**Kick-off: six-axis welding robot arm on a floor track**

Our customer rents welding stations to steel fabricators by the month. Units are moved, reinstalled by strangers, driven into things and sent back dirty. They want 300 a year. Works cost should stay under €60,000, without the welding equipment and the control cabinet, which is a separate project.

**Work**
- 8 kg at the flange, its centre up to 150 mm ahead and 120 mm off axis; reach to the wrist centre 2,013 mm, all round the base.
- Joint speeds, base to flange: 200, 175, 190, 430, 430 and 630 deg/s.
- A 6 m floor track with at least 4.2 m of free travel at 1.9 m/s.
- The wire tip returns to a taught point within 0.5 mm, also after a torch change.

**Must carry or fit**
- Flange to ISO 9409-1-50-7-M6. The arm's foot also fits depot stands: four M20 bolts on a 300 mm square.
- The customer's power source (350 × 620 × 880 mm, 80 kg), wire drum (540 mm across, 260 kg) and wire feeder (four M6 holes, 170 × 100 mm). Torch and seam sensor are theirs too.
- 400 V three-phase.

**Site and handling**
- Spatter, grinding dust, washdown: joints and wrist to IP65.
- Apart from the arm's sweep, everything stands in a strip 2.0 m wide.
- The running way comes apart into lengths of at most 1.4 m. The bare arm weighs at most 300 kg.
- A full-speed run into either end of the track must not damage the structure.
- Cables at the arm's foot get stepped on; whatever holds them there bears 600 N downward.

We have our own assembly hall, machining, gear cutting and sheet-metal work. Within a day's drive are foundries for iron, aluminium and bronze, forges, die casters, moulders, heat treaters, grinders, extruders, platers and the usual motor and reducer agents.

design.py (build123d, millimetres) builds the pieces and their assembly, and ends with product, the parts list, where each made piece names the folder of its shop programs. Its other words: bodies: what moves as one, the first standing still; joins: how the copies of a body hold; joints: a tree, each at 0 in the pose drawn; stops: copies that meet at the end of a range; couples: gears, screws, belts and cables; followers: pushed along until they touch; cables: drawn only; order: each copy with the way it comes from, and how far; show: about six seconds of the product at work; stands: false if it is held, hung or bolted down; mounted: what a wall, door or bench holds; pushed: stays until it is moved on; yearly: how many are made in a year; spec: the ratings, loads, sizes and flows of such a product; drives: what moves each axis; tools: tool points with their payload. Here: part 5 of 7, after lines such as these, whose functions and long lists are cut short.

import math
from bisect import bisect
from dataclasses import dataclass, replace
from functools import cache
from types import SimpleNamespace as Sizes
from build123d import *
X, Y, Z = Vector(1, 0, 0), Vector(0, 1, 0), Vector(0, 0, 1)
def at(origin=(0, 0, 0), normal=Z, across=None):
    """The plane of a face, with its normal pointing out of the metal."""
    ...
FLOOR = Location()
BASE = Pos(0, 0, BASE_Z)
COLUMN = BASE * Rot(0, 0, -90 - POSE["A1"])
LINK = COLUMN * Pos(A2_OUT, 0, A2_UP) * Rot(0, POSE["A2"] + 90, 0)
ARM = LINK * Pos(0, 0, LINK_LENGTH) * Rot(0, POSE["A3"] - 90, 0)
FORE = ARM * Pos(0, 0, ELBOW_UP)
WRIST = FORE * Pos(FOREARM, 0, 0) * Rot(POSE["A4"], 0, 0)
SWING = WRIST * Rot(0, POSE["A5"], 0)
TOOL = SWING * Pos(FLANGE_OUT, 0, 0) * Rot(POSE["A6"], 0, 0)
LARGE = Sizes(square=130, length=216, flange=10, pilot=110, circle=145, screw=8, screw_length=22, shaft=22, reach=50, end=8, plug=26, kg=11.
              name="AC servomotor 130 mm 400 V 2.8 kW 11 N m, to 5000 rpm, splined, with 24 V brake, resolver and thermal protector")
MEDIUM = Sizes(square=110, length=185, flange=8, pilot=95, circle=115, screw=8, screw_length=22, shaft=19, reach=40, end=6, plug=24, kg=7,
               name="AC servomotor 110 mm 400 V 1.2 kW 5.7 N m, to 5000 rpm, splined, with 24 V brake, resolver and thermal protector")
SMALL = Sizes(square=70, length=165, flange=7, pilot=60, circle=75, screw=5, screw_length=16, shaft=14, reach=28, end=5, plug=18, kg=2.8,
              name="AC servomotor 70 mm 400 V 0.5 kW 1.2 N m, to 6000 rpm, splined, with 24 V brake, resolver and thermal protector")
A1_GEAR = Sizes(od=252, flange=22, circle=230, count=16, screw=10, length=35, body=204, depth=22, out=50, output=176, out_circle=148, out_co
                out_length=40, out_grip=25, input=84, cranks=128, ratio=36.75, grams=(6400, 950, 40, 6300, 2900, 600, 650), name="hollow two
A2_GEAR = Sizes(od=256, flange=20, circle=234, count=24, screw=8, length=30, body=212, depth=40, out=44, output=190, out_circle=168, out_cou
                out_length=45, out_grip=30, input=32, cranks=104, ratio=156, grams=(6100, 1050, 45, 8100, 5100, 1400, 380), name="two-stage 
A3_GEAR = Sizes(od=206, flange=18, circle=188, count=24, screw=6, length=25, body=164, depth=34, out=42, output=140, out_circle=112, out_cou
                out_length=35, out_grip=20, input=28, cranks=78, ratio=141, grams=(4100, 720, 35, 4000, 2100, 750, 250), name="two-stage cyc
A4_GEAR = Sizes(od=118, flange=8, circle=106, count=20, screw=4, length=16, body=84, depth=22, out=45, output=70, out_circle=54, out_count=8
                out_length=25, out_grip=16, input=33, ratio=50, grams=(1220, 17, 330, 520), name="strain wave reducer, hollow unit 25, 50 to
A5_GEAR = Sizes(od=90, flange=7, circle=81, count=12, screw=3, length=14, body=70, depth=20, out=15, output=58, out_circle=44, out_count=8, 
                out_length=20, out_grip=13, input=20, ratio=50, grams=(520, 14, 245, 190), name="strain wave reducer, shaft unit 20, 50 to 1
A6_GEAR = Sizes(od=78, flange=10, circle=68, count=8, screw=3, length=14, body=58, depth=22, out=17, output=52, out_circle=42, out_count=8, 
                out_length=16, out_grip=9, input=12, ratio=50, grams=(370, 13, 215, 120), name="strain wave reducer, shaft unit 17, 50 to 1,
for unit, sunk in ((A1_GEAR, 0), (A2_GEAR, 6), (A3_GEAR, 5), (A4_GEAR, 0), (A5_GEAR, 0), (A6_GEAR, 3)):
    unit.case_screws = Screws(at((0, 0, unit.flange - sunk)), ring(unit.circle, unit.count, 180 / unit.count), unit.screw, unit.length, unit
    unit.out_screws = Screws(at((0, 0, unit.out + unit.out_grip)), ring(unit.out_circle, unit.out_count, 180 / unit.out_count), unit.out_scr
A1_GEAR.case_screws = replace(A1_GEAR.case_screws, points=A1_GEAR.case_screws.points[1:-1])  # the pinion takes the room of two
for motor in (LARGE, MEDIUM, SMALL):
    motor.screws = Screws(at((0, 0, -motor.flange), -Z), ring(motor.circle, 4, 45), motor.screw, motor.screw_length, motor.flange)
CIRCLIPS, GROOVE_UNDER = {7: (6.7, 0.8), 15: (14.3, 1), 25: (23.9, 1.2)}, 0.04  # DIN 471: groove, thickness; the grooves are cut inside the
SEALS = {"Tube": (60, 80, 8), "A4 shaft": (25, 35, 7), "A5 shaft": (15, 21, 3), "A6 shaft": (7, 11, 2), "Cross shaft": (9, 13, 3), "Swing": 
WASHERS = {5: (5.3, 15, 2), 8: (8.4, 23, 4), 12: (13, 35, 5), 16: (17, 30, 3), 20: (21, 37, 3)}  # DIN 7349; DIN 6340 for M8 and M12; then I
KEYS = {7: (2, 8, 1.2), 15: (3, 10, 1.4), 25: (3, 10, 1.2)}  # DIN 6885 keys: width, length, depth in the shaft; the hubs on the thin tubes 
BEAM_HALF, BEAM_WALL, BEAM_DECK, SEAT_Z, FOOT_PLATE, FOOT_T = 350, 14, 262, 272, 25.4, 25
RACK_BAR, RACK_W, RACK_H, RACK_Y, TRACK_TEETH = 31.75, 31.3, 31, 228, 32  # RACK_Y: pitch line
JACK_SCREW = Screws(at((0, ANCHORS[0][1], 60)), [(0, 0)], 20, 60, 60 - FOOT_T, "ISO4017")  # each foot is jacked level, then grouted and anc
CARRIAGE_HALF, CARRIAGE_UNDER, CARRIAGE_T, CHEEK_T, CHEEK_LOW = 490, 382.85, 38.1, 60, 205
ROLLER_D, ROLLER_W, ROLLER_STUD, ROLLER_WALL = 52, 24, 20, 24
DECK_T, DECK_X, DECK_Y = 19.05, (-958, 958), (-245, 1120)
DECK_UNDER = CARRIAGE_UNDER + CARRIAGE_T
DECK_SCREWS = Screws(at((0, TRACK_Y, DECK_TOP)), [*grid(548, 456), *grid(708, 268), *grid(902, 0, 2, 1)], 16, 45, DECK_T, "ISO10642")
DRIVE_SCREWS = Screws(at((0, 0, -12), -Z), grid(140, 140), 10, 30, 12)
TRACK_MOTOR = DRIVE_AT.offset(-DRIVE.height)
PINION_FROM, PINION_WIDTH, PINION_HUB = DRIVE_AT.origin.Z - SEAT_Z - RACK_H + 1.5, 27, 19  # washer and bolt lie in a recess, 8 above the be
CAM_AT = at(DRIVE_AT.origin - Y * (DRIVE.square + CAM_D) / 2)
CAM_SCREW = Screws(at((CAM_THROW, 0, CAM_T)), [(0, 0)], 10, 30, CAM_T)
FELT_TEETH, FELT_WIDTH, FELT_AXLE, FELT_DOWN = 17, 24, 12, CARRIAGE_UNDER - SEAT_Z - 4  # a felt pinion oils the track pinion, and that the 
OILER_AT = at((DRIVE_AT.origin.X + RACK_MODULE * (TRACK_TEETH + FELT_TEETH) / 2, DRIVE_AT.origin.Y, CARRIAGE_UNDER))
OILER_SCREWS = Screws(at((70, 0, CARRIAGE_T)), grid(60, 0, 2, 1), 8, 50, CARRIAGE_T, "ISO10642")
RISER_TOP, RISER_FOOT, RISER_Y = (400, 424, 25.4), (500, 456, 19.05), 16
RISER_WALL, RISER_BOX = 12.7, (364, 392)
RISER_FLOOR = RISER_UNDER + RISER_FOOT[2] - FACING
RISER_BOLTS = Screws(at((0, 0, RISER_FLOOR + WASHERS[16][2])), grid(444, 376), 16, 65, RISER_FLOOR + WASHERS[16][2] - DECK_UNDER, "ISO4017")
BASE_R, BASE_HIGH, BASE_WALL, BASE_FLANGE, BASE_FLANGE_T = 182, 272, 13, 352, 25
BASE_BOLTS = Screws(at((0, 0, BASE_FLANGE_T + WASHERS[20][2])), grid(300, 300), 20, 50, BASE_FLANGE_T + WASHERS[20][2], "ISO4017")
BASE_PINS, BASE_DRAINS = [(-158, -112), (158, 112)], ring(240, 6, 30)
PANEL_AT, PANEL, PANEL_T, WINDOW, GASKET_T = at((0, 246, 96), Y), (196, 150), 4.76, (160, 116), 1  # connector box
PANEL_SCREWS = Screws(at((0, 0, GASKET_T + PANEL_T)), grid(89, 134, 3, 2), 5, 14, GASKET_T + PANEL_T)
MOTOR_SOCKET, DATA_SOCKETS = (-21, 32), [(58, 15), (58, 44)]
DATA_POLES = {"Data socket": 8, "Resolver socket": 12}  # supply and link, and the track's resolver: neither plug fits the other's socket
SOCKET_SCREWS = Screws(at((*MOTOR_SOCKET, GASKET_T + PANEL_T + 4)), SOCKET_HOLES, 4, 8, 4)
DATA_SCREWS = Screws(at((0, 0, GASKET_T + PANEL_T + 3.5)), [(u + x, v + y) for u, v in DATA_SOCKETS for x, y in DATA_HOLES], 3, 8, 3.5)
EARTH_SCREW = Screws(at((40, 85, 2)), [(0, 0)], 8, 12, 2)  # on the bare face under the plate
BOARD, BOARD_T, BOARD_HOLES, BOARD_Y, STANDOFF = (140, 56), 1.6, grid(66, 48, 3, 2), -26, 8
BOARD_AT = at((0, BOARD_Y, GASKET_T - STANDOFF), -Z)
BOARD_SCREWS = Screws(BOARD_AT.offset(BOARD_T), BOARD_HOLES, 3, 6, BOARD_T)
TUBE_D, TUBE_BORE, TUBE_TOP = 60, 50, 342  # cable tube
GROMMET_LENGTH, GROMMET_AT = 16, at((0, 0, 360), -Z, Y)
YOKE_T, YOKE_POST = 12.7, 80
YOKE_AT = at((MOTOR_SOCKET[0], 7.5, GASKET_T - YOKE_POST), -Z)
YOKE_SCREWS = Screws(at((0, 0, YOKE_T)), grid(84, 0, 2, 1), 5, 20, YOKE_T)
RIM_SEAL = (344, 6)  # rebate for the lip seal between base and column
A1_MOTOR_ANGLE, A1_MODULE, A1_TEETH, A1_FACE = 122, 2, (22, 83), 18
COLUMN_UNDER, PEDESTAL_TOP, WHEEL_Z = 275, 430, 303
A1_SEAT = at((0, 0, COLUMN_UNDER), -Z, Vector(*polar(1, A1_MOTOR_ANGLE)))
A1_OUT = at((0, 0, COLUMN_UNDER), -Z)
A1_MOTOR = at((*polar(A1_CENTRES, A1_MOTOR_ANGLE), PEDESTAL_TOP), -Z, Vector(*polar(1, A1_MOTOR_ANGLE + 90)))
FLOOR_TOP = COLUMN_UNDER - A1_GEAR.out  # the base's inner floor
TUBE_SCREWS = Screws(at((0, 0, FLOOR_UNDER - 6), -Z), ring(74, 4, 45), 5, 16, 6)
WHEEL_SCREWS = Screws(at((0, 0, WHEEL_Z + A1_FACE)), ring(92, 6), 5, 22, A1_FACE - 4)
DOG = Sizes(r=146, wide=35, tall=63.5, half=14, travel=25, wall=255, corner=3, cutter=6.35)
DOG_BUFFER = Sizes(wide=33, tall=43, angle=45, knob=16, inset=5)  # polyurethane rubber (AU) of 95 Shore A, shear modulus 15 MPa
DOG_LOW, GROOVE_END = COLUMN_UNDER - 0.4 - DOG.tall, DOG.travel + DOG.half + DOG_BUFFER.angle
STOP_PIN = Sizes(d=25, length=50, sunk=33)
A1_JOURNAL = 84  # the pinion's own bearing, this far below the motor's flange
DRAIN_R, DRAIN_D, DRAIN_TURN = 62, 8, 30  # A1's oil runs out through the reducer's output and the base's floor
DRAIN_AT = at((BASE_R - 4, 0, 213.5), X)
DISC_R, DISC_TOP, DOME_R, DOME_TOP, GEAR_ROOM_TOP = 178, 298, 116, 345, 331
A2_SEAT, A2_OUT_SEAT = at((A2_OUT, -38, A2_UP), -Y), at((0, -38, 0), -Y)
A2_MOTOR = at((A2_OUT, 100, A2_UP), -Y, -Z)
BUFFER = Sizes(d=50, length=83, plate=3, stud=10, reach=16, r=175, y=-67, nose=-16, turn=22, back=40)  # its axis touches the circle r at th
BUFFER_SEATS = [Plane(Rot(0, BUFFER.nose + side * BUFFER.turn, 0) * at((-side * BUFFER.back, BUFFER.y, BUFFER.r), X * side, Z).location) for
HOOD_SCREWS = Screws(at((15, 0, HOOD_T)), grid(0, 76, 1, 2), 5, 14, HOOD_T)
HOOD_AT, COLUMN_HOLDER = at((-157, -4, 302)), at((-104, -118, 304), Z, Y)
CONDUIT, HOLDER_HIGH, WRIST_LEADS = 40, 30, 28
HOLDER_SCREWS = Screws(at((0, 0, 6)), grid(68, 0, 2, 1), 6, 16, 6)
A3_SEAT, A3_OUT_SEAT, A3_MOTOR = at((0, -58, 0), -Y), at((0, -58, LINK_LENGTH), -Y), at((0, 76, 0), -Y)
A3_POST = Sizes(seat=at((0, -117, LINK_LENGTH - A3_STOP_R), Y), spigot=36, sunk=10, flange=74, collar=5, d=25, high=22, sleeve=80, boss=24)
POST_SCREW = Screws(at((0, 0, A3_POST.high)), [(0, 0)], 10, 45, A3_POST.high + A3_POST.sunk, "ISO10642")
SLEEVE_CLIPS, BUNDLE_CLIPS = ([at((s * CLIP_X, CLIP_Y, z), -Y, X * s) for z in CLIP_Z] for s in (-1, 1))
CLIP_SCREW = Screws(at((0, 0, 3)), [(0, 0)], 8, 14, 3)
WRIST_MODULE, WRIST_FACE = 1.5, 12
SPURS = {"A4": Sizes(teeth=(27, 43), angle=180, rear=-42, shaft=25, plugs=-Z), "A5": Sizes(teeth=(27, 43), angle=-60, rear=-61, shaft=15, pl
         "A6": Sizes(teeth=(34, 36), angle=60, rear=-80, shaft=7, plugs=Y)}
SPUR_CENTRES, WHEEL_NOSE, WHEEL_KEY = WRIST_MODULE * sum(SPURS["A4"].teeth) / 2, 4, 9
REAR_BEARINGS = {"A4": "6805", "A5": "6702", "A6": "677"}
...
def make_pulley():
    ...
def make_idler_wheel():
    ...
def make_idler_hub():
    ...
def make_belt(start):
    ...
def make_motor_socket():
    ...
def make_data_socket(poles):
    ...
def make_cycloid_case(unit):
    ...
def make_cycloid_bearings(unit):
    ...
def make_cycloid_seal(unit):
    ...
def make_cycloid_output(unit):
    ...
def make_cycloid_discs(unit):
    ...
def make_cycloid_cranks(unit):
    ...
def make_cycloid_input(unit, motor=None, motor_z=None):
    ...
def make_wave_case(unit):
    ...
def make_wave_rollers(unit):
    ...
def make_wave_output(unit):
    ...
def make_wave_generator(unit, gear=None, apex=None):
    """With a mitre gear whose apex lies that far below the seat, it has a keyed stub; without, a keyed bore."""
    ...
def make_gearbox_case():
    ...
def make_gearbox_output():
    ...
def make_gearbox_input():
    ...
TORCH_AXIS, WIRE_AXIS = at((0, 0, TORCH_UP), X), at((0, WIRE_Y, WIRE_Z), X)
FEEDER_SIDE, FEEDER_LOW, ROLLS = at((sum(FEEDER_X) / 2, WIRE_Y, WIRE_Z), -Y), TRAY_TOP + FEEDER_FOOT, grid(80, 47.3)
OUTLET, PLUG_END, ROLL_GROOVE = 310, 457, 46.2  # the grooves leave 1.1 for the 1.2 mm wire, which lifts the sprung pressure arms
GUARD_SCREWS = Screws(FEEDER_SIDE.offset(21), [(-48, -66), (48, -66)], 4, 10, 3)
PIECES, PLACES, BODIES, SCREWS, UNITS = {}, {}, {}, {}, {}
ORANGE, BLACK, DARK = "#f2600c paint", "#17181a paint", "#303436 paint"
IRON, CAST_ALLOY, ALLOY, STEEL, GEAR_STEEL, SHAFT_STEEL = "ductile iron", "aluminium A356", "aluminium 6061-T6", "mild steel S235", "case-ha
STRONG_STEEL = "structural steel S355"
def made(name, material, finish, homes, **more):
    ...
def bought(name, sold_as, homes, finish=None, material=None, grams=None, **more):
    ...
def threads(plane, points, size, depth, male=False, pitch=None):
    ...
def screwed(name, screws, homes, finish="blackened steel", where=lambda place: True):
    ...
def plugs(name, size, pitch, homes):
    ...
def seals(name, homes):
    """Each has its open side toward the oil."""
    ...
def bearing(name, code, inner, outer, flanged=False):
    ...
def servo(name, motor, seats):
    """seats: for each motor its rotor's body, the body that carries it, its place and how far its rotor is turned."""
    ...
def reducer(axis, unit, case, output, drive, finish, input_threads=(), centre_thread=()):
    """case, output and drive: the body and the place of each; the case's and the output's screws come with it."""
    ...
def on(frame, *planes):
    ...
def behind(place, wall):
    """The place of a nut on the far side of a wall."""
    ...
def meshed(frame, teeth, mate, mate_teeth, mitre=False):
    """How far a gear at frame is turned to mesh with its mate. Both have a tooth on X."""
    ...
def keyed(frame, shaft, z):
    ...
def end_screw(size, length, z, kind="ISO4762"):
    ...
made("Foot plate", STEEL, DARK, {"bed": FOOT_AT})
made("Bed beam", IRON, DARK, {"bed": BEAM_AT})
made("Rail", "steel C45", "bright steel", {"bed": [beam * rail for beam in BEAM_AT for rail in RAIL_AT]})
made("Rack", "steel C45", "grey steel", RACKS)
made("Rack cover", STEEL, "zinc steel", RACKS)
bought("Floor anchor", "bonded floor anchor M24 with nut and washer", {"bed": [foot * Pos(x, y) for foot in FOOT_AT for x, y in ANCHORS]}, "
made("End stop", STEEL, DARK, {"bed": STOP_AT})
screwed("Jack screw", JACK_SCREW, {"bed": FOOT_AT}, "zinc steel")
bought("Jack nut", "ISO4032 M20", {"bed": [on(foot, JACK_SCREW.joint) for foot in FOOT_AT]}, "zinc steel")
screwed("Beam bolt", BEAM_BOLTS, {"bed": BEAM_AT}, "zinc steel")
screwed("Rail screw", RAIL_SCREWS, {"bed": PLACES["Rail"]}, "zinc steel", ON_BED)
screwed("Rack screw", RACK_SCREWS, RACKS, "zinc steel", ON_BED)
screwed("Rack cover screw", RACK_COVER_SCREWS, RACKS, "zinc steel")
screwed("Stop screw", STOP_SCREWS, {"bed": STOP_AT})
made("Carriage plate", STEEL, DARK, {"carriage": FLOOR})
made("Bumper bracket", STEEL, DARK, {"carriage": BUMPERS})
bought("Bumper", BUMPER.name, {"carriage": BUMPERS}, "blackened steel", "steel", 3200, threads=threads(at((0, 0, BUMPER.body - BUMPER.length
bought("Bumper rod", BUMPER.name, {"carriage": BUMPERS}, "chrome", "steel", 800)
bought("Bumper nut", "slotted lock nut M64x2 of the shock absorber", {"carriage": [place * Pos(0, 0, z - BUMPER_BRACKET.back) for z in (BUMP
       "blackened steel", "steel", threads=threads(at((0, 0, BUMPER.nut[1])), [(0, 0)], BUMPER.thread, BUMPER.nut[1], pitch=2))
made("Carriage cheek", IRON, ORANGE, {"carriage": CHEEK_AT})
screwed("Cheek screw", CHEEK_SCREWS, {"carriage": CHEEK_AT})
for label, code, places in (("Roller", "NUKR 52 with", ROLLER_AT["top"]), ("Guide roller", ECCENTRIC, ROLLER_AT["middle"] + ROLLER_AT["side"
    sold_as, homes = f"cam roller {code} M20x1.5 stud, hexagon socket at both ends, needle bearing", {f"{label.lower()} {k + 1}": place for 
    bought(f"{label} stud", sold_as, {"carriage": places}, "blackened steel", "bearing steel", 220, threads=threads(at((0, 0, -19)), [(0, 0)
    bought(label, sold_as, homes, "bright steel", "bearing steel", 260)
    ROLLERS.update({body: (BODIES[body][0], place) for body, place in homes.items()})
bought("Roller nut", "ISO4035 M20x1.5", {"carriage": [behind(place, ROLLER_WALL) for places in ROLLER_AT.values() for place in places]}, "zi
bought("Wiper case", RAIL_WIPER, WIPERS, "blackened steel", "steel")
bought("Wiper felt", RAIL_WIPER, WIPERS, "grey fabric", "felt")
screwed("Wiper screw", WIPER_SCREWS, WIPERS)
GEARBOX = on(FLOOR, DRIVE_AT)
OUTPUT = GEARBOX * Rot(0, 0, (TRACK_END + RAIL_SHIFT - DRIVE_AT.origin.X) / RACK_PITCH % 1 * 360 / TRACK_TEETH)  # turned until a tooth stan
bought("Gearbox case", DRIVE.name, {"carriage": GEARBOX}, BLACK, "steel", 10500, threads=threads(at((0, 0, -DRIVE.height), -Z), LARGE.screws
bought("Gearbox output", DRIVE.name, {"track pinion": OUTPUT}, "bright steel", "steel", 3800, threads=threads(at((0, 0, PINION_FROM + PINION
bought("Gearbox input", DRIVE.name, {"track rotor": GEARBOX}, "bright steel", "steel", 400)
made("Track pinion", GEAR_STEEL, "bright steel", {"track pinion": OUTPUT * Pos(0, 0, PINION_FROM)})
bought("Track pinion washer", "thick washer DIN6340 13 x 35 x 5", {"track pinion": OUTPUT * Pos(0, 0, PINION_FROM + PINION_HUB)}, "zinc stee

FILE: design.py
screwed("Track pinion bolt", end_screw(12, 25, PINION_FROM + PINION_HUB, "ISO4017"), {"track pinion": OUTPUT})
screwed("Gearbox screw", DRIVE_SCREWS, {"carriage": GEARBOX})
made("Mesh cam", "steel C45", "blackened steel", {"carriage": on(FLOOR, CAM_AT)})
screwed("Cam screw", CAM_SCREW, {"carriage": PLACES["Mesh cam"]})
OILER, FELT_AT = "gear lubricator with 125 ml cartridge and felt pinion, module 3, 17 teeth", on(FLOOR, OILER_AT.offset(-FELT_DOWN))
bought("Oiler", OILER, {"carriage": on(FLOOR, OILER_AT)}, "aluminium", "aluminium", 1000, threads=threads(OILER_SCREWS.joint, OILER_SCREWS.points, OILER_SCREWS.size, 16))
bought("Felt pinion", OILER, {"felt pinion": FELT_AT * Rot(0, 0, meshed(FELT_AT, FELT_TEETH, OUTPUT, TRACK_TEETH))}, "grey fabric", "felt", 20)
screwed("Oiler screw", OILER_SCREWS, {"carriage": PLACES["Oiler"]})
made("Deck plate", STEEL, DARK, {"carriage": FLOOR})
made("Deck bar", STEEL, DARK, {"carriage": [Pos(s * (DECK_X[1] - DECK_BAR / 2), DECK_Y[0] + CARRIAGE_T / 2, DECK_UNDER - CARRIAGE_T / 2) for s in (-1, 1)]})
screwed("Deck screw", DECK_SCREWS, {"carriage": FLOOR})
RISER = Pos(0, RISER_Y, RISER_FLOOR)
made("Riser foot", STEEL, DARK, {"carriage": FLOOR})
made("Riser front", STEEL, DARK, {"carriage": [RISER * Pos(0, s * (RISER_BOX[1] - RISER_WALL) / 2) for s in (-1, 1)]})
made("Riser side", STEEL, DARK, {"carriage": [RISER * Pos(s * (RISER_BOX[0] - RISER_WALL) / 2, 0) * Rot(0, 0, 90) for s in (-1, 1)]})
made("Riser top", STEEL, DARK, {"carriage": BASE})
screwed("Riser bolt", RISER_BOLTS, {"carriage": FLOOR}, "zinc steel")
screwed("Base bolt", BASE_BOLTS, {"carriage": BASE}, "zinc steel")
for joint, size in (("Riser", 16), ("Base", 20)):
    bought(f"{joint} washer", f"ISO7089 M{size}", {"carriage": [place * Pos(0, 0, -WASHERS[size][2]) for place in PLACES[f"{joint} bolt"]]}, "zinc steel")

bought("Base pin", "ISO2338 12x28", {"carriage": [BASE * Pos(x, y, -14) for x, y in BASE_PINS]})

# ---------------------------------------------------------------- base and A1
made("Base", IRON, BLACK, {"carriage": BASE})
CONNECTORS = on(BASE, PANEL_AT)
made("Connector gasket", "rubber NBR", "black rubber", {"carriage": CONNECTORS})
made("Connector plate", STEEL, "zinc steel", {"carriage": CONNECTORS})
made("Resolver board", "FR4", "green plastic", {"carriage": on(CONNECTORS, BOARD_AT)})
bought("Motor socket", "heavy-duty panel socket, size 16B, 40 poles, 500 V 16 A, keyed, with gasket", {"carriage": CONNECTORS * Pos(*MOTOR_SOCKET, GASKET_T + PANEL_T)}, "grey paint", "aluminium", 180)
for (label, poles), spot in zip(DATA_POLES.items(), DATA_SOCKETS):
    bought(label, f"round panel socket M20, {poles} poles, 60 V, keyed, with gasket", {"carriage": CONNECTORS * Pos(*spot, GASKET_T + PANEL_T)}, "nickel", "brass", 45)
bought("Standoff", "male-female hexagon standoff M3 x 8 + 4, brass", {"carriage": [on(CONNECTORS, BOARD_AT) * Pos(x, y, -STANDOFF) for x, y in BOARD_HOLES]}, "brass", "brass",
       threads=threads(Plane.XY, [(0, 0)], 3, 4, True) + threads(at((0, 0, STANDOFF)), [(0, 0)], 3, 6))
bought("Earth terminal", "bare ring terminal 16 mm2, M8", {"carriage": on(CONNECTORS, EARTH_SCREW.joint)}, "tin", "copper, tinned", 4.5)
for label, pattern in (("Plate screw", PANEL_SCREWS), ("Socket screw", SOCKET_SCREWS), ("Data screw", DATA_SCREWS), ("Board screw", BOARD_SCREWS), ("Earth screw", EARTH_SCREW)):
    screwed(label, pattern, {"carriage": CONNECTORS}, "zinc steel")
made("Cable tube", "steel C45", "bright steel", {"carriage": BASE})
screwed("Tube screw", TUBE_SCREWS, {"carriage": BASE})
bought("Tube O-ring", "ORING 59.5x2", {"carriage": on(BASE, A1_OUT.offset(A1_GEAR.out - 8.6))})
YOKE = on(CONNECTORS, YOKE_AT)
made("Harness yoke", ALLOY, "aluminium", {"carriage": YOKE})
bought("Yoke post", f"male-female hexagon standoff M5 x {YOKE_POST} + 6, steel", {"carriage": [YOKE * Pos(x, y, -YOKE_POST) for x, y in YOKE_SCREWS.points]}, "zinc steel", "steel",
       threads=threads(Plane.XY, [(0, 0)], 5, 6, True) + threads(at((0, 0, YOKE_POST)), [(0, 0)], 5, 10))
screwed("Yoke screw", YOKE_SCREWS, {"carriage": YOKE}, "zinc steel")
bought("Tube grommet", "split cable grommet for a 50 mm bore, twelve leads", {"column": on(COLUMN, GROMMET_AT), "carriage": YOKE}, "black rubber", "rubber", 35)
bought("Rim seal", "axial lip seal 330 x 344 x 9, nbr", {"carriage": BASE * Pos(0, 0, BASE_HIGH - RIM_SEAL[1])}, "black rubber", "rubber", 60)
bought("Drain O-ring", "ORING 10x2", {"carriage": BASE * Pos(DRAIN_R, 0, FLOOR_TOP - 0.8)})
plugs("Drain plug", 16, 1.5, {"carriage": on(BASE, DRAIN_AT)})
made("Stop dog", SHAFT_STEEL, "blackened steel", {"dog": BASE * Pos(0, 0, DOG_LOW)})
made("Dog buffer", "rubber", "black rubber", {"dog": [BASE * Pos(0, 0, DOG_LOW + 0.3 + DOG_BUFFER.tall / 2) * Rot(0, flip, 0) * Rot(0, 0, DOG.half) for flip in (0, 180)]})
made("Column", IRON, ORANGE, {"column": COLUMN})
bought("Stop pin", "hardened dowel pin 25 m6 x 50, solid", {"column": COLUMN * Pos(DOG.r, 0, COLUMN_UNDER + STOP_PIN.sunk - STOP_PIN.length)}, "ground steel", "hardened steel, 60 HRC")
seals("Tube", {"column": on(COLUMN, at((0, 0, GEAR_ROOM_TOP + 9), -Z))})
reducer("A1", A1_GEAR, {"column": on(COLUMN, A1_SEAT)}, {"carriage": on(BASE, A1_OUT) * Rot(0, 0, DRAIN_TURN)}, {"A1 wheel": on(COLUMN, A1_OUT)}, "grey steel",
        threads(at((0, 0, COLUMN_UNDER - WHEEL_SCREWS.joint.origin.Z), -Z), WHEEL_SCREWS.points, WHEEL_SCREWS.size, 9))
made("A1 wheel", GEAR_STEEL, "bright steel", {"A1 wheel": COLUMN})
screwed("A1 wheel screw", WHEEL_SCREWS, {"A1 wheel": COLUMN})

# ---------------------------------------------------------------- link arm and elbow
reducer("A2", A2_GEAR, {"column": on(COLUMN, A2_SEAT)}, {"link": on(LINK, A2_OUT_SEAT)}, {"A2 rotor": on(COLUMN, A2_SEAT)}, ORANGE)
made("Link arm", CAST_ALLOY, ORANGE, {"link": LINK})
STOP_BUFFER, NOSE_SIDES = "polyurethane buffer 50 x 80, 95 Shore A, on a steel plate with M10 stud", {"link": on(LINK, *BUFFER_SEATS)}
bought("Buffer plate", STOP_BUFFER, NOSE_SIDES, "zinc steel", "steel", 55, threads=threads(Plane.XY, [(0, 0)], BUFFER.stud, BUFFER.reach, True))
bought("Buffer", STOP_BUFFER, NOSE_SIDES, "black rubber", "polyurethane", 190)
made("Elbow stop post", SHAFT_STEEL, "blackened steel", {"link": on(LINK, A3_POST.seat)})
bought("Elbow buffer", f"polyurethane buffer sleeve {A3_POST.d} x {A3_POST.sleeve} x {A3_POST.high - A3_POST.collar}, 95 Shore A", {"link": on(LINK, A3_POST.seat.offset(A3_POST.collar))}, "black rubber", "polyurethane", 90)
screwed("Elbow buffer screw", POST_SCREW, {"link": PLACES["Elbow stop post"]})
reducer("A3", A3_GEAR, {"arm": on(ARM, A3_SEAT)}, {"link": on(LINK, A3_OUT_SEAT)}, {"A3 rotor": on(ARM, A3_SEAT)}, ORANGE)
made("Elbow housing", CAST_ALLOY, ORANGE, {"arm": ARM})
made("Forearm tube", CAST_ALLOY, ORANGE, {"arm": FORE})
screwed("Seam screw", SEAM_SCREW, {"arm": on(FORE, *SEAM_SEATS)})
screwed("Pad bolt", PAD_BOLT, {"arm": ARM}, "zinc steel")
made("Motor plate", ALLOY, ORANGE, {"arm": FORE})
screwed("Motor plate screw", PLATE_SCREWS, {"arm": FORE})
bought("Motor plate pin", "ISO2338 6x20", {"arm": [on(FORE, PLATE_SCREWS.joint) * Pos(x, y, -10) for x, y in PLATE_PINS]})
plugs("Oil plug", 10, 1, {"column": on(COLUMN, *(p for p, _ in COLUMN_PLUGS)), "arm": on(ARM, *(p for p, _ in ARM_PLUGS))})

# ---------------------------------------------------------------- wrist, from the flange back to its motors
made("Wrist body", CAST_ALLOY, ORANGE, {"wrist": WRIST})
made("Swing frame", CAST_ALLOY, ORANGE, {"swing": SWING})
made("Cover gasket", "rubber NBR", "black rubber", {"swing": SWING})
made("Belt cover", CAST_ALLOY, ORANGE, {"swing": SWING})
screwed("Cover screw", COVER_SCREWS, {"swing": SWING})
made("A5 cap", ALLOY, ORANGE, {"swing": on(SWING, A5_SEAT)})
made("A5 pilot", "steel C45", "bright steel", {"swing": on(SWING, A5_SEAT)})
screwed("Cap screw", CAP_SCREW, {"swing": on(SWING, A5_SEAT)}, ORANGE)
FLANGE_AT = on(TOOL, A6_OUT_SEAT)
made("Tool flange", SHAFT_STEEL, "bright steel", {"tool": FLANGE_AT})

A5_LINE, A6_LINE, CROSS = on(WRIST, at(normal=-Y)), on(SWING, at((CROSS_X, 0, 0), X)), on(SWING, *CROSS_SEATS)  # each from its mitre pair's apex
A5_LINE *= Rot(0, 0, meshed(A5_LINE, LARGE_MITRE.teeth, SHAFT_LINE, LARGE_MITRE.teeth, True))
BELT_TURN = meshed(CROSS[0], SMALL_MITRE.teeth, SHAFT_LINE, SMALL_MITRE.teeth, True)
BELT_START = math.radians((90 - BELT_TURN) % (360 / PULLEY_TEETH)) * PULLEY_R  # the belt's first tooth
CROSS = {"first cross shaft": CROSS[0] * Rot(0, 0, BELT_TURN), "second cross shaft": CROSS[1] * Rot(0, 0, BELT_TURN + math.degrees(CROSS_X % BELT_PITCH / PULLEY_R))}
A6_LINE *= Rot(0, 0, meshed(A6_LINE, SMALL_MITRE.teeth, CROSS["second cross shaft"], SMALL_MITRE.teeth, True))
A5_APEX, A6_APEX = -A5_SEAT.origin.Y, A6_SEAT.origin.X - CROSS_X

reducer("A6", A6_GEAR, {"swing": on(SWING, A6_SEAT)}, {"tool": FLANGE_AT}, {"A6 input": A6_LINE * Pos(0, 0, A6_APEX)}, "grey steel")
reducer("A5", A5_GEAR, {"wrist": on(WRIST, A5_SEAT)}, {"swing": on(SWING, A5_SEAT)}, {"A5 input": A5_LINE * Pos(0, 0, A5_APEX)}, "grey steel",
        centre_thread=threads(CAP_SCREW.joint, [(0, 0)], CAP_SCREW.size, 7.5))
reducer("A4", A4_GEAR, {"wrist": on(WRIST, A4_SEAT)}, {"arm": on(FORE, A4_OUT_SEAT)}, {"A4 shaft": SHAFT_LINE * Pos(0, 0, A4_BEHIND)}, ORANGE)
LARGE_MITRES, SMALL_MITRES = {"A5 shaft": SHAFT_LINE, "A5 input": A5_LINE}, {"A6 shaft": SHAFT_LINE, **CROSS, "A6 input": A6_LINE}
for label, gear, lines in (("Large", LARGE_MITRE, LARGE_MITRES), ("Small", SMALL_MITRE, SMALL_MITRES)):
    bought(f"{label} mitre gear", f"mitre gear, module {gear.module}, {gear.teeth} teeth, hardened and lapped, bore {gear.bore} with {KEYS[gear.bore][0]} mm keyway", lines, "blackened steel", GEAR_STEEL)
made("Bevel carrier", ALLOY, "aluminium", {"wrist": on(WRIST, at(normal=-X))})
screwed("Carrier screw", CARRIER_SCREWS, {"wrist": PLACES["Bevel carrier"]})
made("Bearing cartridge", SHAFT_STEEL, "bright steel", {"swing": on(SWING, *CROSS_SEATS)})
screwed("Cartridge screw", CARTRIDGE_SCREWS, {"swing": PLACES["Bearing cartridge"]})
made("Cross shaft", SHAFT_STEEL, "bright steel", CROSS)
bought("Pulley", "timing pulley HTD 3M, 24 teeth, 9 mm belt, bore 7 with keyway", CROSS, "aluminium", ALLOY)
bought("Belt", f"timing belt round-tooth 3 mm, 9 wide, endless, {BELT_LENGTH} long, {BELT_TEETH} teeth", {"swing": on(SWING, at((CROSS_X / 2, PULLEY_KEY, 0), Y))}, "black rubber", "rubber", 4.4, flexible=True)


def along(lines, *stations):
    return {body: [line * Pos(0, 0, z) for z in stations] for body, line in lines.items()}


def fastened(label, shaft, lines, key_z, clip_z):
    """The key and the circlip that hold a hub on each of these shafts."""
    (width, length, _), (groove, thick) = KEYS[shaft], CIRCLIPS[shaft]
    bought(f"{label} key", f"parallel key DIN6885 A {width} x {width} x {length}, steel C45", {body: keyed(line, shaft, key_z) for body, line in lines.items()}, "bright steel", "steel C45")
    bought(f"{label} circlip", f"shaft circlip DIN 471 {shaft} x {thick}, groove {groove} x {thick + 0.1:.1f}", along(lines, clip_z), "blackened spring steel", "spring steel", flexible=True)


bought("A4 input key", "parallel key DIN6885 A 3 x 3 x 10, steel C45", {"A4 shaft": keyed(SHAFT_LINE, SPURS["A4"].shaft, SHAFTS["A4"].key)}, "bright steel", "steel C45")
fastened("Large mitre", 15, LARGE_MITRES, LARGE_MITRE.key, LARGE_MITRE.front - CIRCLIPS[15][1])
fastened("Small mitre", 7, SMALL_MITRES, SMALL_MITRE.key, SMALL_MITRE.front - CIRCLIPS[7][1])
fastened("Pulley", 7, CROSS, PULLEY_KEY, PULLEY_Z[1])
CROSS_BEARINGS, CARRIER_BEARINGS = along(CROSS, CARTRIDGE.front, CARTRIDGE.top - 5), along({"A5 shaft": SHAFT_LINE}, CARRIER_Z[0], CARRIER_Z[2] - 5)
bearing("Cross bearing", "687", CROSS_BEARINGS, {"swing": sum(CROSS_BEARINGS.values(), [])})
bearing("Carrier bearing", "6802", CARRIER_BEARINGS, {"wrist": CARRIER_BEARINGS["A5 shaft"]})
bearing("Nose bearing", "677", *(along({body: SHAFT_LINE}, SHAFTS["A5"].front) for body in ("A6 shaft", "A5 shaft")), flanged=True)
bought("Nose bearing balls", PIECES["Nose bearing inner ring"]["bought"], along({"A6 shaft with A5": SHAFT_LINE}, SHAFTS["A5"].front + 1.5), "bright steel", "bearing steel")
UNITS["Nose bearing"].append("Nose bearing balls")
made("Idler slide", STEEL, "zinc steel", {"swing": SWING})
IDLER, IDLER_AT = "idler pulley HTD 3M, 20 teeth, 9 mm belt, on two ball bearings, bore 5", on(SWING, IDLER_SEAT.offset(-IDLER_SEAT.origin.Y))
IDLER_TURN = -90 - math.degrees((BELT_START - (BELT_LENGTH + CROSS_X) / 2) % BELT_PITCH / IDLER_R)
bought("Idler hub", IDLER, {"swing": IDLER_AT}, "bright steel", "steel")
bought("Idler wheel", IDLER, {"idler": IDLER_AT * Rot(0, 0, IDLER_TURN)}, "aluminium", ALLOY)
screwed("Idler screw", IDLER_SCREW, {"swing": SWING})
screwed("Slide screw", SLIDE_SCREWS, {"swing": SWING})
bearing("Swing bearing", "6806", *(along({body: on(WRIST, CROSS_SEATS[0])}, DRUM_Y[1] - 7) for body in ("swing", "wrist")))

MOTORS = {"A1": (on(COLUMN, A1_MOTOR), meshed(on(COLUMN, A1_MOTOR), A1_TEETH[0], COLUMN, A1_TEETH[1]), LARGE, A1_PINION_END, 100)}  # place, turn, size, pinion's end, its screw
for axis, outside, length in (("A4", "arm", 55), ("A5", "A4 shaft", 35), ("A6", "A5 shaft", 16)):
    spur, line, back = SPURS[axis], {f"{axis} shaft": SHAFT_LINE}, wheel_back(axis)
    made(f"{axis} shaft", SHAFT_STEEL, "bright steel", line)
    made(f"{axis} wheel", GEAR_STEEL, "bright steel", along(line, back - WRIST_FACE))
    fastened(f"{axis} wheel", spur.shaft, line, back - WHEEL_KEY, back)
    bearing(f"{axis} rear bearing", REAR_BEARINGS[axis], *({body: behind(SHAFT_LINE, WRIST_FACE + WHEEL_NOSE - back)} for body in (f"{axis} shaft", outside)), flanged=axis != "A4")
    MOTORS[axis] = (on(FORE, spur.motor), meshed(on(FORE, spur.motor), spur.teeth[0], SHAFT_LINE, spur.teeth[1]), SMALL, pinion_end(axis), length)
for axis, spring in END_SPRINGS.items():
    bought(f"{axis} end spring", f"multi-turn wave spring washer {spring.size[1]} x {spring.size[0]}, {spring.free} high when free, {spring.newtons} N at {spring.high}",
           along({f"{axis} shaft": SHAFT_LINE}, wheel_back(axis) - spring.high), "bright steel", "spring steel")
bearing("Steady bearing", STEADY, *(along({body: SHAFT_LINE}, STEADY_Z) for body in ("A5 shaft", "A4 shaft")))
made("Shaft liner", "PTFE", "white plastic", {"A5 shaft": SHAFT_LINE})

# Three closed oil rooms: the spur gears in the elbow, two mitre pairs in the wrist body, and one in the swing frame
REAR_SEALS = {axis: SHAFT_LINE * Pos(0, 0, rear_seats(axis)[0]) for axis in SPURS}
seals("A4 shaft", {"arm": REAR_SEALS["A4"]})
seals("A5 shaft", {"wrist": behind(SHAFT_LINE, -CARRIER_SEAL), "A4 shaft": REAR_SEALS["A5"]})
seals("A6 shaft", {"A5 shaft": [behind(SHAFT_LINE, rear_seats("A6")[0] - SHAFTS["A5"].rear - SHAFTS["A5"].front), REAR_SEALS["A6"]]})
seals("Cross shaft", {"swing": [behind(place, -CARTRIDGE.seal) for place in PLACES["Bearing cartridge"]]})
seals("Swing", {"wrist": behind(on(WRIST, CROSS_SEATS[0]), -SWING_SEAL - SEALS["Swing"][2])})
plugs("Wrist plug", 8, 1, {"wrist": on(WRIST, *(p for p, _ in WRIST_PLUGS)), "swing": on(SWING, *(p for p, _ in SWING_PLUGS))})
bought("Carrier O-ring", f"ORING {CARRIER_PILOT - 2.5}x1.5", along({"wrist": SHAFT_LINE}, CARRIER_RING))
bought("Cartridge O-ring", f"ORING {CARTRIDGE.step - 2.5}x1.5", {"swing": [place * Pos(0, 0, CARTRIDGE.ring) for place in PLACES["Bearing cartridge"]]})
for axis, unit, body in (("A4", A4_GEAR, "wrist"), ("A5", A5_GEAR, "wrist"), ("A6", A6_GEAR, "swing")):
    bought(f"{axis} reducer O-ring", f"ORING {unit.body - 2.5}x1.5", {body: PLACES[f"{axis} reducer case"][0] * Pos(0, 0, WAVE_RING)})

# ---------------------------------------------------------------- motors
for axis, (place, turn, motor, end, length) in MOTORS.items():
    rotor = {f"{axis} rotor": place * Rot(0, 0, turn)}
    made(f"{axis} pinion", GEAR_STEEL, "bright steel", rotor)
    bought(f"{axis} pinion washer", "thick washer {} {} x {} x {}".format("DIN6340" if motor is LARGE else "DIN7349", *WASHERS[motor.end]), along(rotor, end), "zinc steel", "steel")
    screwed(f"{axis} pinion screw", end_screw(motor.end, length, end), rotor)
bearing("A1 pinion bearing", "6907", *(along({body: MOTORS["A1"][0]}, A1_JOURNAL) for body in ("A1 rotor", "column")))
SEATS = {"Large motor": [("track rotor", "carriage", on(FLOOR, TRACK_MOTOR), 0), ("A1 rotor", "column", *MOTORS["A1"][:2]), ("A2 rotor", "column", on(COLUMN, A2_MOTOR), 0)],
         "Medium motor": [("A3 rotor", "arm", on(ARM, A3_MOTOR), 0)], "Small motor": [(f"{axis} rotor", "arm", *MOTORS[axis][:2]) for axis in SPURS]}
SERVOS = {}  # for each axis: its motor's name and number, size, body and place
for (label, seats), motor in zip(SEATS.items(), (LARGE, MEDIUM, SMALL)):
    servo(label, motor, seats)
    for k, (rotor, body, place, _) in enumerate(seats):
        axis = rotor.split()[0].capitalize()
        SERVOS[axis] = Sizes(name=label, number=k + 1, motor=motor, body=body, place=place)
        screwed(f"{axis} motor screw", motor.screws, {body: place})
        bought(f"{axis} motor O-ring", f"ORING {motor.pilot - 2.5}x1.5", {body: place * Pos(0, 0, 2.5)})
for axis, unit, body in (("A1", A1_GEAR, "column"), ("A2", A2_GEAR, "column"), ("A3", A3_GEAR, "arm")):
    bought(f"{axis} reducer O-ring", f"ORING {unit.body - 3.5}x2", {body: PLACES[f"{axis} reducer case"][0] * Pos(0, 0, -5.6)})

# ---------------------------------------------------------------- harness fittings
HOLDERS = {"column": on(COLUMN, COLUMN_HOLDER), "arm": on(ARM, ARM_HOLDER)}
made("Harness hood", STEEL, BLACK, {"column": on(COLUMN, HOOD_AT)})
screwed("Hood screw", HOOD_SCREWS, {"column": PLACES["Harness hood"]})
bought("Conduit holder", "holder for corrugated conduit 40", HOLDERS, "black plastic", "PA6", 55)
screwed("Holder screw", HOLDER_SCREWS, HOLDERS, "zinc steel")
made("Cable bar", STRONG_STEEL, BLACK, {"column": COLUMN})
screwed("Bar screw", BAR_SCREWS, {"column": COLUMN})
bought("Sleeve clip", "P-clip 50 mm, band 20 wide, steel, M8", {"column": on(COLUMN, BAR_CLIP), "link": on(LINK, *SLEEVE_CLIPS), "carriage": SLEEVE_ANCHOR.location}, "zinc steel", "steel", 70)
bought("Bundle clip", "P-clip 22 mm, band 20 wide, steel, M8", {"link": on(LINK, *BUNDLE_CLIPS), "column": on(COLUMN, BAR_TOP_CLIP), "carriage": BUNDLE_ANCHOR.location}, "zinc steel", "steel", 40)
bought("Harness clip", f"P-clip {WRIST_LEADS} mm, band 20 wide, steel, M8", {"arm": on(ARM, ARM_CLIP)}, "zinc steel", "steel", 45)

screwed("Clip screw", CLIP_SCREW, {"column": on(COLUMN, BAR_CLIP, BAR_TOP_CLIP), "link": on(LINK, *SLEEVE_CLIPS, *BUNDLE_CLIPS), "arm": on(ARM, ARM_CLIP),
                                   "carriage": on(FLOOR, SLEEVE_ANCHOR, BUNDLE_ANCHOR)}, "zinc steel")
made("Lead plate", STEEL, DARK, LEAD_ENDS)
bought("Lead clamp", "split cable clamp for eleven leads, with steel spacer sleeves", LEAD_ENDS, "black plastic", "PA6", 600)
screwed("Cable clamp screw", LEAD_SCREWS, LEAD_ENDS, "zinc steel")
screwed("Lead plate screw", LEAD_PLATE_SCREWS, {"carriage": LEAD_ENDS["carriage"]}, "zinc steel")
bought("Small anchor", "floor anchor M10 with nut and washer", {"bed": LEAD_PLATE_SCREWS.places(LEAD_ENDS["bed"] * Pos(0, 0, -LEAD_PLATE_T))}, "zinc steel", "steel")
bought("Chain end", CHAIN.name, LEAD_ENDS, "black plastic", "PA6-GF30")
screwed("Chain screw", CHAIN_SCREWS, LEAD_ENDS, "zinc steel")
made("Sleeper", STEEL, DARK, {"bed": SLEEPER_AT})
bought("Sleeper anchor", "floor anchor M10 with nut and washer", {"bed": [sleeper * Pos(x, y) for sleeper in SLEEPER_AT for x, y in SLEEPER_ANCHORS]}, "zinc steel", "steel")
made("Trough angle", STEEL, DARK, {"bed": [TROUGH_AT * side for side in TROUGH_SIDES]})
screwed("Trough screw", TROUGH_SCREWS, {"bed": PLACES["Trough angle"]}, "zinc steel")

# ---------------------------------------------------------------- welding equipment
made("Torch adapter", ALLOY, "aluminium", {"tool": FLANGE_AT})
DIAMOND_PIN = "diamond locating pin {} x {}, shank m6, lands e8"
bought("Flange pin", DIAMOND_PIN.format(*FLANGE_PIN), {"tool": FLANGE_AT * Pos(FLANGE.circle / 2, 0, FLANGE.face - FLANGE_PIN_OUT)}, "ground steel", "hardened steel, 60 HRC")
screwed("Adapter screw", ADAPTER_SCREWS, {"tool": FLANGE_AT})
made("Torch bracket", ALLOY, BLACK, {"tool": TOOL})
BRACKET_PINS = [on(TOOL, screws.joint) * Pos(x, y, -TORCH_PIN[1] / 2) * Rot(0, 0, turn) for screws, pins, turn in ((BRACKET_SCREWS, ADAPTER_PINS, 90), (TORCH_SCREWS, MOUNT_PINS, 0)) for x, y in pins]
bought("Torch pin", "ISO2338 {}x{}".format(*TORCH_PIN), {"tool": BRACKET_PINS[::2]})
bought("Torch diamond pin", DIAMOND_PIN.format(*TORCH_PIN), {"tool": BRACKET_PINS[1::2]}, "ground steel", "hardened steel, 60 HRC")
made("Sensor clamp", ALLOY, "aluminium", {"tool": TOOL})
for label, pattern in (("Bracket screw", BRACKET_SCREWS), ("Torch screw", TORCH_SCREWS), ("Clamp screw", CLAMP_SCREW), ("Sensor screw", SENSOR_SCREWS)):
    screwed(label, pattern, {"tool": TOOL})
LEAD = "coupling of the torch lead, 500 A, with bend guard"
TORCH, NECK, FEEDER = "robot MIG torch 500 A with collision sensor and wire clamp", "swan neck 45 degrees, 500 A, with contact tip and gas nozzle", "four-roll wire feeder 42 V 100 W, with sprung pressure arms"
bought("Torch mount", TORCH, {"tool": TOOL}, BLACK, "aluminium", 700,
       threads=threads(TORCH_SCREWS.joint, TORCH_SCREWS.points, TORCH_SCREWS.size, 13) + threads(TORCH_AXIS.offset(85), [(0, 0)], 24, -18, pitch=1.5))
bought("Torch body", LEAD, {"tool": TOOL}, "aluminium", "aluminium", 400, threads=threads(TORCH_AXIS.offset(85), [(0, 0)], 24, -16, True, 1.5))
bought("Torch boot", LEAD, {"tool": TOOL}, "black rubber", "rubber", 60)
bought("Torch socket", TORCH, {"tool": TOOL}, "chrome", "brass", 380, threads=threads(TORCH_AXIS.offset(NECK_FROM), [(0, 0)], 20, 18, pitch=1.5))
bought("Torch neck", NECK, {"tool": TOOL}, "chrome", "brass", 480, threads=threads(TORCH_AXIS.offset(NECK_FROM), [(0, 0)], 20, 16, True, 1.5))
bought("Nozzle insulator", NECK, {"tool": TOOL}, "black plastic", "phenolic laminate", 3)
bought("Gas nozzle", NECK, {"tool": TOOL}, "nickel", "copper", 130)
bought("Seam sensor", "laser seam sensor 24 V 12 W", {"tool": TOOL}, "#a9c6cc paint", "aluminium", 900)
for end, (_, high) in TRAY_BLOCKS.items():
    made(f"{end.capitalize()} tray block", ALLOY, BLACK, {"arm": on(ARM, TRAY_SCREWS[end].joint)})
    screwed(f"{end.capitalize()} tray screw", TRAY_SCREWS[end], {"arm": ARM})
made("Feeder tray", STEEL, BLACK, {"arm": ARM})
bought("Clinch nut", "CLINCH M6", {"arm": [behind(place, screws.grip + TRAY_T) for screws in (FEEDER_SCREWS, BOOM_SCREWS) for place in screws.places(ARM)]}, "zinc steel")
made("Boom", STRONG_STEEL, "grey paint", {"arm": ARM})
screwed("Boom screw", BOOM_SCREWS, {"arm": ARM})
screwed("Feeder screw", FEEDER_SCREWS, {"arm": ARM}, "zinc steel")
bought("Feeder foot", FEEDER, {"arm": ARM}, "#a3524c plastic", "phenolic laminate", 400)
bought("Feeder frame", FEEDER, {"arm": ARM}, "#6b7076 paint", "aluminium", 4300,
       threads=threads(WIRE_AXIS.offset(OUTLET + 14), [(0, 0)], 24, 14, True, 1.5) + threads(FEEDER_SIDE.offset(-8), ROLLS, 8, 11.5) + threads(GUARD_SCREWS.joint, GUARD_SCREWS.points, GUARD_SCREWS.size, 9))
bought("Feed roll", "feed roll 47 for 1.2 mm wire, on its M8 axle", {"arm": [on(ARM, FEEDER_SIDE) * Pos(x, y, -8) for x, y in ROLLS]}, "blackened steel", "steel", threads=threads(Plane.XY, [(0, 0)], 8, 10, True))
bought("Feeder guard", "roll guard of the wire feeder", {"arm": ARM}, "white plastic", "polycarbonate", 22)
screwed("Guard screw", GUARD_SCREWS, {"arm": ARM}, "zinc steel")
bought("Torch plug", "central plug of the torch lead, 500 A", {"arm": ARM}, "#2f7fe0 plastic", "PA6", 450, threads=threads(WIRE_AXIS.offset(OUTLET + 16), [(0, 0)], 24, 16, pitch=1.5))
POWER, WIRE = "MIG power source 400 V 23 kVA, 500 A, with breaker, water cooler, fieldbus interface and two-channel stop input", "drum of welding wire 1.2 mm, 250 kg"
bought("Source case", POWER, {"carriage": SOURCE_AT}, "#1f4f7c paint", "steel", 73000, threads=threads(SOURCE_BOLTS.joint, SOURCE_BOLTS.points, SOURCE_BOLTS.size, 2 * SOURCE_BOLTS.size))
bought("Source front", POWER, {"carriage": SOURCE_AT}, "#dfe2dc plastic", "ABS", 4000)
bought("Source panel", POWER, {"carriage": SOURCE_AT}, "#1d2f2c paint", "steel", 3000)
bought("Wire drum", WIRE, {"carriage": DRUM_AT}, "#b9753a paint", "fibreboard", 256000)
bought("Drum chimes", WIRE, {"carriage": DRUM_AT}, "zinc steel", "steel", 2000)
bought("Drum hood", "pay-off hood for a 520 mm wire drum", {"carriage": DRUM_AT}, "#b7a79c plastic", "polycarbonate", 1400)
bought("Sensor supply", "supply box of the seam sensor, 230 V to 24 V, with fuse and Ethernet port", {"carriage": SUPPLY_AT}, "#62b9b6 paint", "steel", 4000,
       threads=threads(SUPPLY_BOLTS.joint, SUPPLY_BOLTS.points, SUPPLY_BOLTS.size, 2 * SUPPLY_BOLTS.size))
screwed("Source bolt", SOURCE_BOLTS, {"carriage": SOURCE_AT}, "zinc steel")
screwed("Supply bolt", SUPPLY_BOLTS, {"carriage": SUPPLY_AT}, "zinc steel")
made("Drum cleat", STEEL, DARK, {"carriage": CLEAT_AT})
screwed("Cleat screw", CLEAT_SCREWS, {"carriage": CLEAT_AT})


def copies(name, piece=None):
    """The piece at each of its places; a screw comes from its pattern."""
    piece = piece or make_screw(SCREWS[name].kind, SCREWS[name].size, SCREWS[name].length)
    return [place * piece for place in PLACES[name]]


if __name__ == "__main__":
    assembly = Compound(children=[
        *copies("Foot plate", make_foot_plate()),  # Foot plate
        *copies("Floor anchor", make_floor_anchor(24, FOOT_T)),  # Floor anchor
        *copies("Jack screw"),  # Jack screw
        *copies("Jack nut", make_nut(JACK_SCREW.size, 18)),  # Jack nut
        *copies("Bed beam", make_bed_beam()),  # Bed beam
        *copies("Rail", make_rail()),  # Rail
        *copies("Rack", make_rack()),  # Rack
        *copies("Rack cover", make_rack_cover()),  # Rack cover
        *copies("End stop", make_end_stop()),  # End stop
        *copies("Beam bolt"),  # Beam bolt
        *copies("Rail screw"),  # Rail screw
        *copies("Rack screw"),  # Rack screw
        *copies("Rack cover screw"),  # Rack cover screw
        *copies("Stop screw"),  # Stop screw
        *copies("Carriage plate", make_carriage_plate()),  # Carriage plate
        *copies("Bumper bracket", make_bumper_bracket()),  # Bumper bracket
        *copies("Bumper", make_bumper()),  # Bumper
        *copies("Bumper rod", make_bumper_rod()),  # Bumper rod
        *copies("Bumper nut", make_bumper_nut()),  # Bumper nut
        *copies("Carriage cheek", make_carriage_cheek()),  # Carriage cheek
        *copies("Roller stud", make_roller_stud()),  # Roller stud
        *copies("Roller", make_roller()),  # Roller
        *copies("Guide roller stud", make_roller_stud(eccentric=True)),  # Guide roller stud
        *copies("Guide roller", make_roller()),  # Guide roller
        *copies("Under roller stud", make_roller_stud(eccentric=True)),  # Under roller stud
        *copies("Under roller", make_roller()),  # Under roller
        *copies("Roller nut", make_nut(ROLLER_STUD, 10)),  # Roller nut
        *copies("Wiper case", make_wiper_case()),  # Wiper case
        *copies("Wiper felt", make_wiper_felt()),  # Wiper felt
        *copies("Wiper screw"),  # Wiper screw
        *copies("Gearbox case", make_gearbox_case()),  # Gearbox case
        *copies("Gearbox output", make_gearbox_output()),  # Gearbox output
        *copies("Gearbox input", make_gearbox_input()),  # Gearbox input
        *copies("Track pinion", make_track_pinion()),  # Track pinion
        *copies("Track pinion washer", make_washer(12)),  # Track pinion washer
        *copies("Cheek screw"),  # Cheek screw
        *copies("Track pinion bolt"),  # Track pinion bolt
        *copies("Gearbox screw"),  # Gearbox screw
        *copies("Mesh cam", make_mesh_cam()),  # Mesh cam
        *copies("Cam screw"),  # Cam screw
        *copies("Oiler", make_oiler()),  # Oiler
        *copies("Felt pinion", make_felt_pinion()),  # Felt pinion
        *copies("Oiler screw"),  # Oiler screw
        *copies("Deck plate", make_deck_plate()),  # Deck plate
        *copies("Deck bar", make_deck_bar()),  # Deck bar
        *copies("Riser foot", make_riser_foot()),  # Riser foot
        *copies("Riser front", make_riser_front()),  # Riser front
        *copies("Riser side", make_riser_side()),  # Riser side
        *copies("Riser top", make_riser_top()),  # Riser top
        *copies("Deck screw"),  # Deck screw
        *copies("Riser bolt"),  # Riser bolt
        *copies("Base bolt"),  # Base bolt
        *copies("Riser washer", make_washer(16)),  # Riser washer
        *copies("Base washer", make_washer(20)),  # Base washer
        *copies("Base pin", make_dowel(12, 28)),  # Base pin
        *copies("Base", make_base()),  # Base
        *copies("Connector gasket", make_connector_gasket()),  # Connector gasket
        *copies("Connector plate", make_connector_plate()),  # Connector plate
        *copies("Resolver board", make_resolver_board()),  # Resolver board
        *copies("Motor socket", make_motor_socket()),  # Motor socket
        *copies("Data socket", make_data_socket(DATA_POLES["Data socket"])),  # Data socket
        *copies("Resolver socket", make_data_socket(DATA_POLES["Resolver socket"])),  # Resolver socket
        *copies("Standoff", make_standoff(3, 5.5, STANDOFF, 4)),  # Standoff
        *copies("Earth terminal", make_earth_terminal()),  # Earth terminal
        *copies("Cable tube", make_cable_tube()),  # Cable tube
        *copies("Harness yoke", make_harness_yoke()),  # Harness yoke
        *copies("Yoke post", make_standoff(5, 8, YOKE_POST, 6)),  # Yoke post
        *copies("Yoke screw"),  # Yoke screw
        *copies("Tube grommet", make_tube_grommet()),  # Tube grommet
        *copies("Rim seal", make_rim_seal()),  # Rim seal
        *copies("Drain O-ring", make_o_ring(10, 2)),  # Drain O-ring
        *copies("Drain plug", make_oil_plug(16)),  # Drain plug
        *copies("Stop dog", make_stop_dog()),  # Stop dog
        *copies("Dog buffer", make_dog_buffer()),  # Dog buffer
        *copies("Column", make_column()),  # Column
        *copies("Tube seal", make_seal("Tube")),  # Tube seal
        *copies("Plate screw"),  # Plate screw
        *copies("Socket screw"),  # Socket screw
        *copies("Data screw"),  # Data screw
        *copies("Earth screw"),  # Earth screw
        *copies("Board screw"),  # Board screw
        *copies("Tube screw"),  # Tube screw
        *copies("Tube O-ring", make_o_ring(TUBE_D - 0.5, 2)),  # Tube O-ring
        *copies("Stop pin", make_stop_pin()),  # Stop pin
        *copies("A1 reducer case", make_cycloid_case(A1_GEAR)),  # A1 reducer case
        *copies("A1 reducer bearings", make_cycloid_bearings(A1_GEAR)),  # A1 reducer bearings
        *copies("A1 reducer seal", make_cycloid_seal(A1_GEAR)),  # A1 reducer seal
        *copies("A1 reducer output", make_cycloid_output(A1_GEAR)),  # A1 reducer output
        *copies("A1 reducer discs", make_cycloid_discs(A1_GEAR)),  # A1 reducer discs
        *copies("A1 reducer cranks", make_cycloid_cranks(A1_GEAR)),  # A1 reducer cranks
        *copies("A1 reducer input", make_cycloid_input(A1_GEAR)),  # A1 reducer input

        *copies("A1 reducer O-ring", make_o_ring(A1_GEAR.body - 3.5, 2)),  # A1 reducer O-ring
        *copies("A1 case screw"),  # A1 case screw
        *copies("A1 output screw"),  # A1 output screw
        *copies("A1 wheel", make_a1_wheel()),  # A1 wheel
        *copies("A1 wheel screw"),  # A1 wheel screw
        *copies("A2 reducer case", make_cycloid_case(A2_GEAR)),  # A2 reducer case
        *copies("A2 reducer bearings", make_cycloid_bearings(A2_GEAR)),  # A2 reducer bearings
        *copies("A2 reducer seal", make_cycloid_seal(A2_GEAR)),  # A2 reducer seal
        *copies("A2 reducer output", make_cycloid_output(A2_GEAR)),  # A2 reducer output
        *copies("A2 reducer discs", make_cycloid_discs(A2_GEAR)),  # A2 reducer discs
        *copies("A2 reducer cranks", make_cycloid_cranks(A2_GEAR)),  # A2 reducer cranks
        *copies("A2 reducer input", make_cycloid_input(A2_GEAR, LARGE, A2_SEAT.origin.Y - A2_MOTOR.origin.Y)),  # A2 reducer input
        *copies("A2 reducer O-ring", make_o_ring(A2_GEAR.body - 3.5, 2)),  # A2 reducer O-ring
        *copies("A2 case screw"),  # A2 case screw
        *copies("A2 output screw"),  # A2 output screw
        *copies("Link arm", make_link_arm()),  # Link arm
        *copies("Buffer plate", make_buffer_plate()),  # Buffer plate
        *copies("Buffer", make_buffer()),  # Buffer
        *copies("Elbow stop post", make_elbow_stop_post()),  # Elbow stop post
        *copies("Elbow buffer", make_bush(A3_POST.d, A3_POST.sleeve, A3_POST.high - A3_POST.collar)),  # Elbow buffer
        *copies("Elbow buffer screw"),  # Elbow buffer screw
        *copies("A3 reducer case", make_cycloid_case(A3_GEAR)),  # A3 reducer case
        *copies("A3 reducer bearings", make_cycloid_bearings(A3_GEAR)),  # A3 reducer bearings
        *copies("A3 reducer seal", make_cycloid_seal(A3_GEAR)),  # A3 reducer seal
        *copies("A3 reducer output", make_cycloid_output(A3_GEAR)),  # A3 reducer output
        *copies("A3 reducer discs", make_cycloid_discs(A3_GEAR)),  # A3 reducer discs
        *copies("A3 reducer cranks", make_cycloid_cranks(A3_GEAR)),  # A3 reducer cranks
        *copies("A3 reducer input", make_cycloid_input(A3_GEAR, MEDIUM, A3_SEAT.origin.Y - A3_MOTOR.origin.Y)),  # A3 reducer input
        *copies("A3 reducer O-ring", make_o_ring(A3_GEAR.body - 3.5, 2)),  # A3 reducer O-ring
        *copies("A3 case screw"),  # A3 case screw
        *copies("A3 output screw"),  # A3 output screw
        *copies("Elbow housing", make_elbow_housing()),  # Elbow housing
        *copies("Forearm tube", make_forearm_tube()),  # Forearm tube
        *copies("Motor plate", make_motor_plate()),  # Motor plate
        *copies("Oil plug", make_oil_plug(10)),  # Oil plug
        *copies("Seam screw"),  # Seam screw
        *copies("Pad bolt"),  # Pad bolt
        *copies("Motor plate screw"),  # Motor plate screw
        *copies("Motor plate pin", make_dowel(6, 20)),  # Motor plate pin
        *copies("Wrist body", make_wrist_body()),  # Wrist body
        *copies("Swing frame", make_swing_frame()),  # Swing frame
        *copies("Cover gasket", make_cover_gasket()),  # Cover gasket
        *copies("Belt cover", make_belt_cover()),  # Belt cover
        *copies("A5 cap", make_a5_cap()),  # A5 cap
        *copies("A5 pilot", make_a5_pilot()),  # A5 pilot
        *copies("Tool flange", make_tool_flange()),  # Tool flange
        *copies("Cover screw"),  # Cover screw
        *copies("Cap screw"),  # Cap screw
        *copies("A4 reducer case", make_wave_case(A4_GEAR)),  # A4 reducer case
        *copies("A4 reducer bearings", make_wave_rollers(A4_GEAR)),  # A4 reducer bearings
        *copies("A4 reducer output", make_wave_output(A4_GEAR)),  # A4 reducer output
        *copies("A4 reducer input", make_wave_generator(A4_GEAR)),  # A4 reducer input
        *copies("A4 case screw"),  # A4 case screw
        *copies("A4 output screw"),  # A4 output screw
        *copies("A5 reducer case", make_wave_case(A5_GEAR)),  # A5 reducer case
        *copies("A5 reducer bearings", make_wave_rollers(A5_GEAR)),  # A5 reducer bearings
        *copies("A5 reducer output", make_wave_output(A5_GEAR)),  # A5 reducer output
        *copies("A5 reducer input", make_wave_generator(A5_GEAR, LARGE_MITRE, A5_APEX)),  # A5 reducer input
        *copies("A5 case screw"),  # A5 case screw
        *copies("A5 output screw"),  # A5 output screw
        *copies("A6 reducer case", make_wave_case(A6_GEAR)),  # A6 reducer case
        *copies("A6 reducer bearings", make_wave_rollers(A6_GEAR)),  # A6 reducer bearings
        *copies("A6 reducer output", make_wave_output(A6_GEAR)),  # A6 reducer output
        *copies("A6 reducer input", make_wave_generator(A6_GEAR, SMALL_MITRE, A6_APEX)),  # A6 reducer input
        *copies("A6 case screw"),  # A6 case screw
        *copies("A6 output screw"),  # A6 output screw
        *copies("Large mitre gear", make_mitre_gear(LARGE_MITRE)),  # Large mitre gear
        *copies("Small mitre gear", make_mitre_gear(SMALL_MITRE)),  # Small mitre gear
        *copies("Bevel carrier", make_bevel_carrier()),  # Bevel carrier
        *copies("Bearing cartridge", make_bearing_cartridge()),  # Bearing cartridge
        *copies("Cross shaft", make_cross_shaft()),  # Cross shaft
        *copies("Pulley", make_pulley()),  # Pulley
        *copies("Belt", make_belt(BELT_START)),  # Belt
        *copies("Carrier screw"),  # Carrier screw
        *copies("Cartridge screw"),  # Cartridge screw
        *copies("Idler screw"),  # Idler screw
        *copies("Idler slide", make_idler_slide()),  # Idler slide
        *copies("Idler hub", make_idler_hub()),  # Idler hub
        *copies("Idler wheel", make_idler_wheel()),  # Idler wheel
        *copies("Slide screw"),  # Slide screw
        *copies("A4 shaft seal", make_seal("A4 shaft")),  # A4 shaft seal
        *copies("A5 shaft seal", make_seal("A5 shaft")),  # A5 shaft seal
        *copies("A6 shaft seal", make_seal("A6 shaft")),  # A6 shaft seal
        *copies("Cross shaft seal", make_seal("Cross shaft")),  # Cross shaft seal
        *copies("Swing seal", make_seal("Swing")),  # Swing seal
        *copies("Wrist plug", make_oil_plug(8)),  # Wrist plug
        *copies("Carrier O-ring", make_o_ring(CARRIER_PILOT - 2.5, 1.5)),  # Carrier O-ring
        *copies("Cartridge O-ring", make_o_ring(CARTRIDGE.step - 2.5, 1.5)),  # Cartridge O-ring
        *copies("A4 reducer O-ring", make_o_ring(A4_GEAR.body - 2.5, 1.5)),  # A4 reducer O-ring
        *copies("A5 reducer O-ring", make_o_ring(A5_GEAR.body - 2.5, 1.5)),  # A5 reducer O-ring
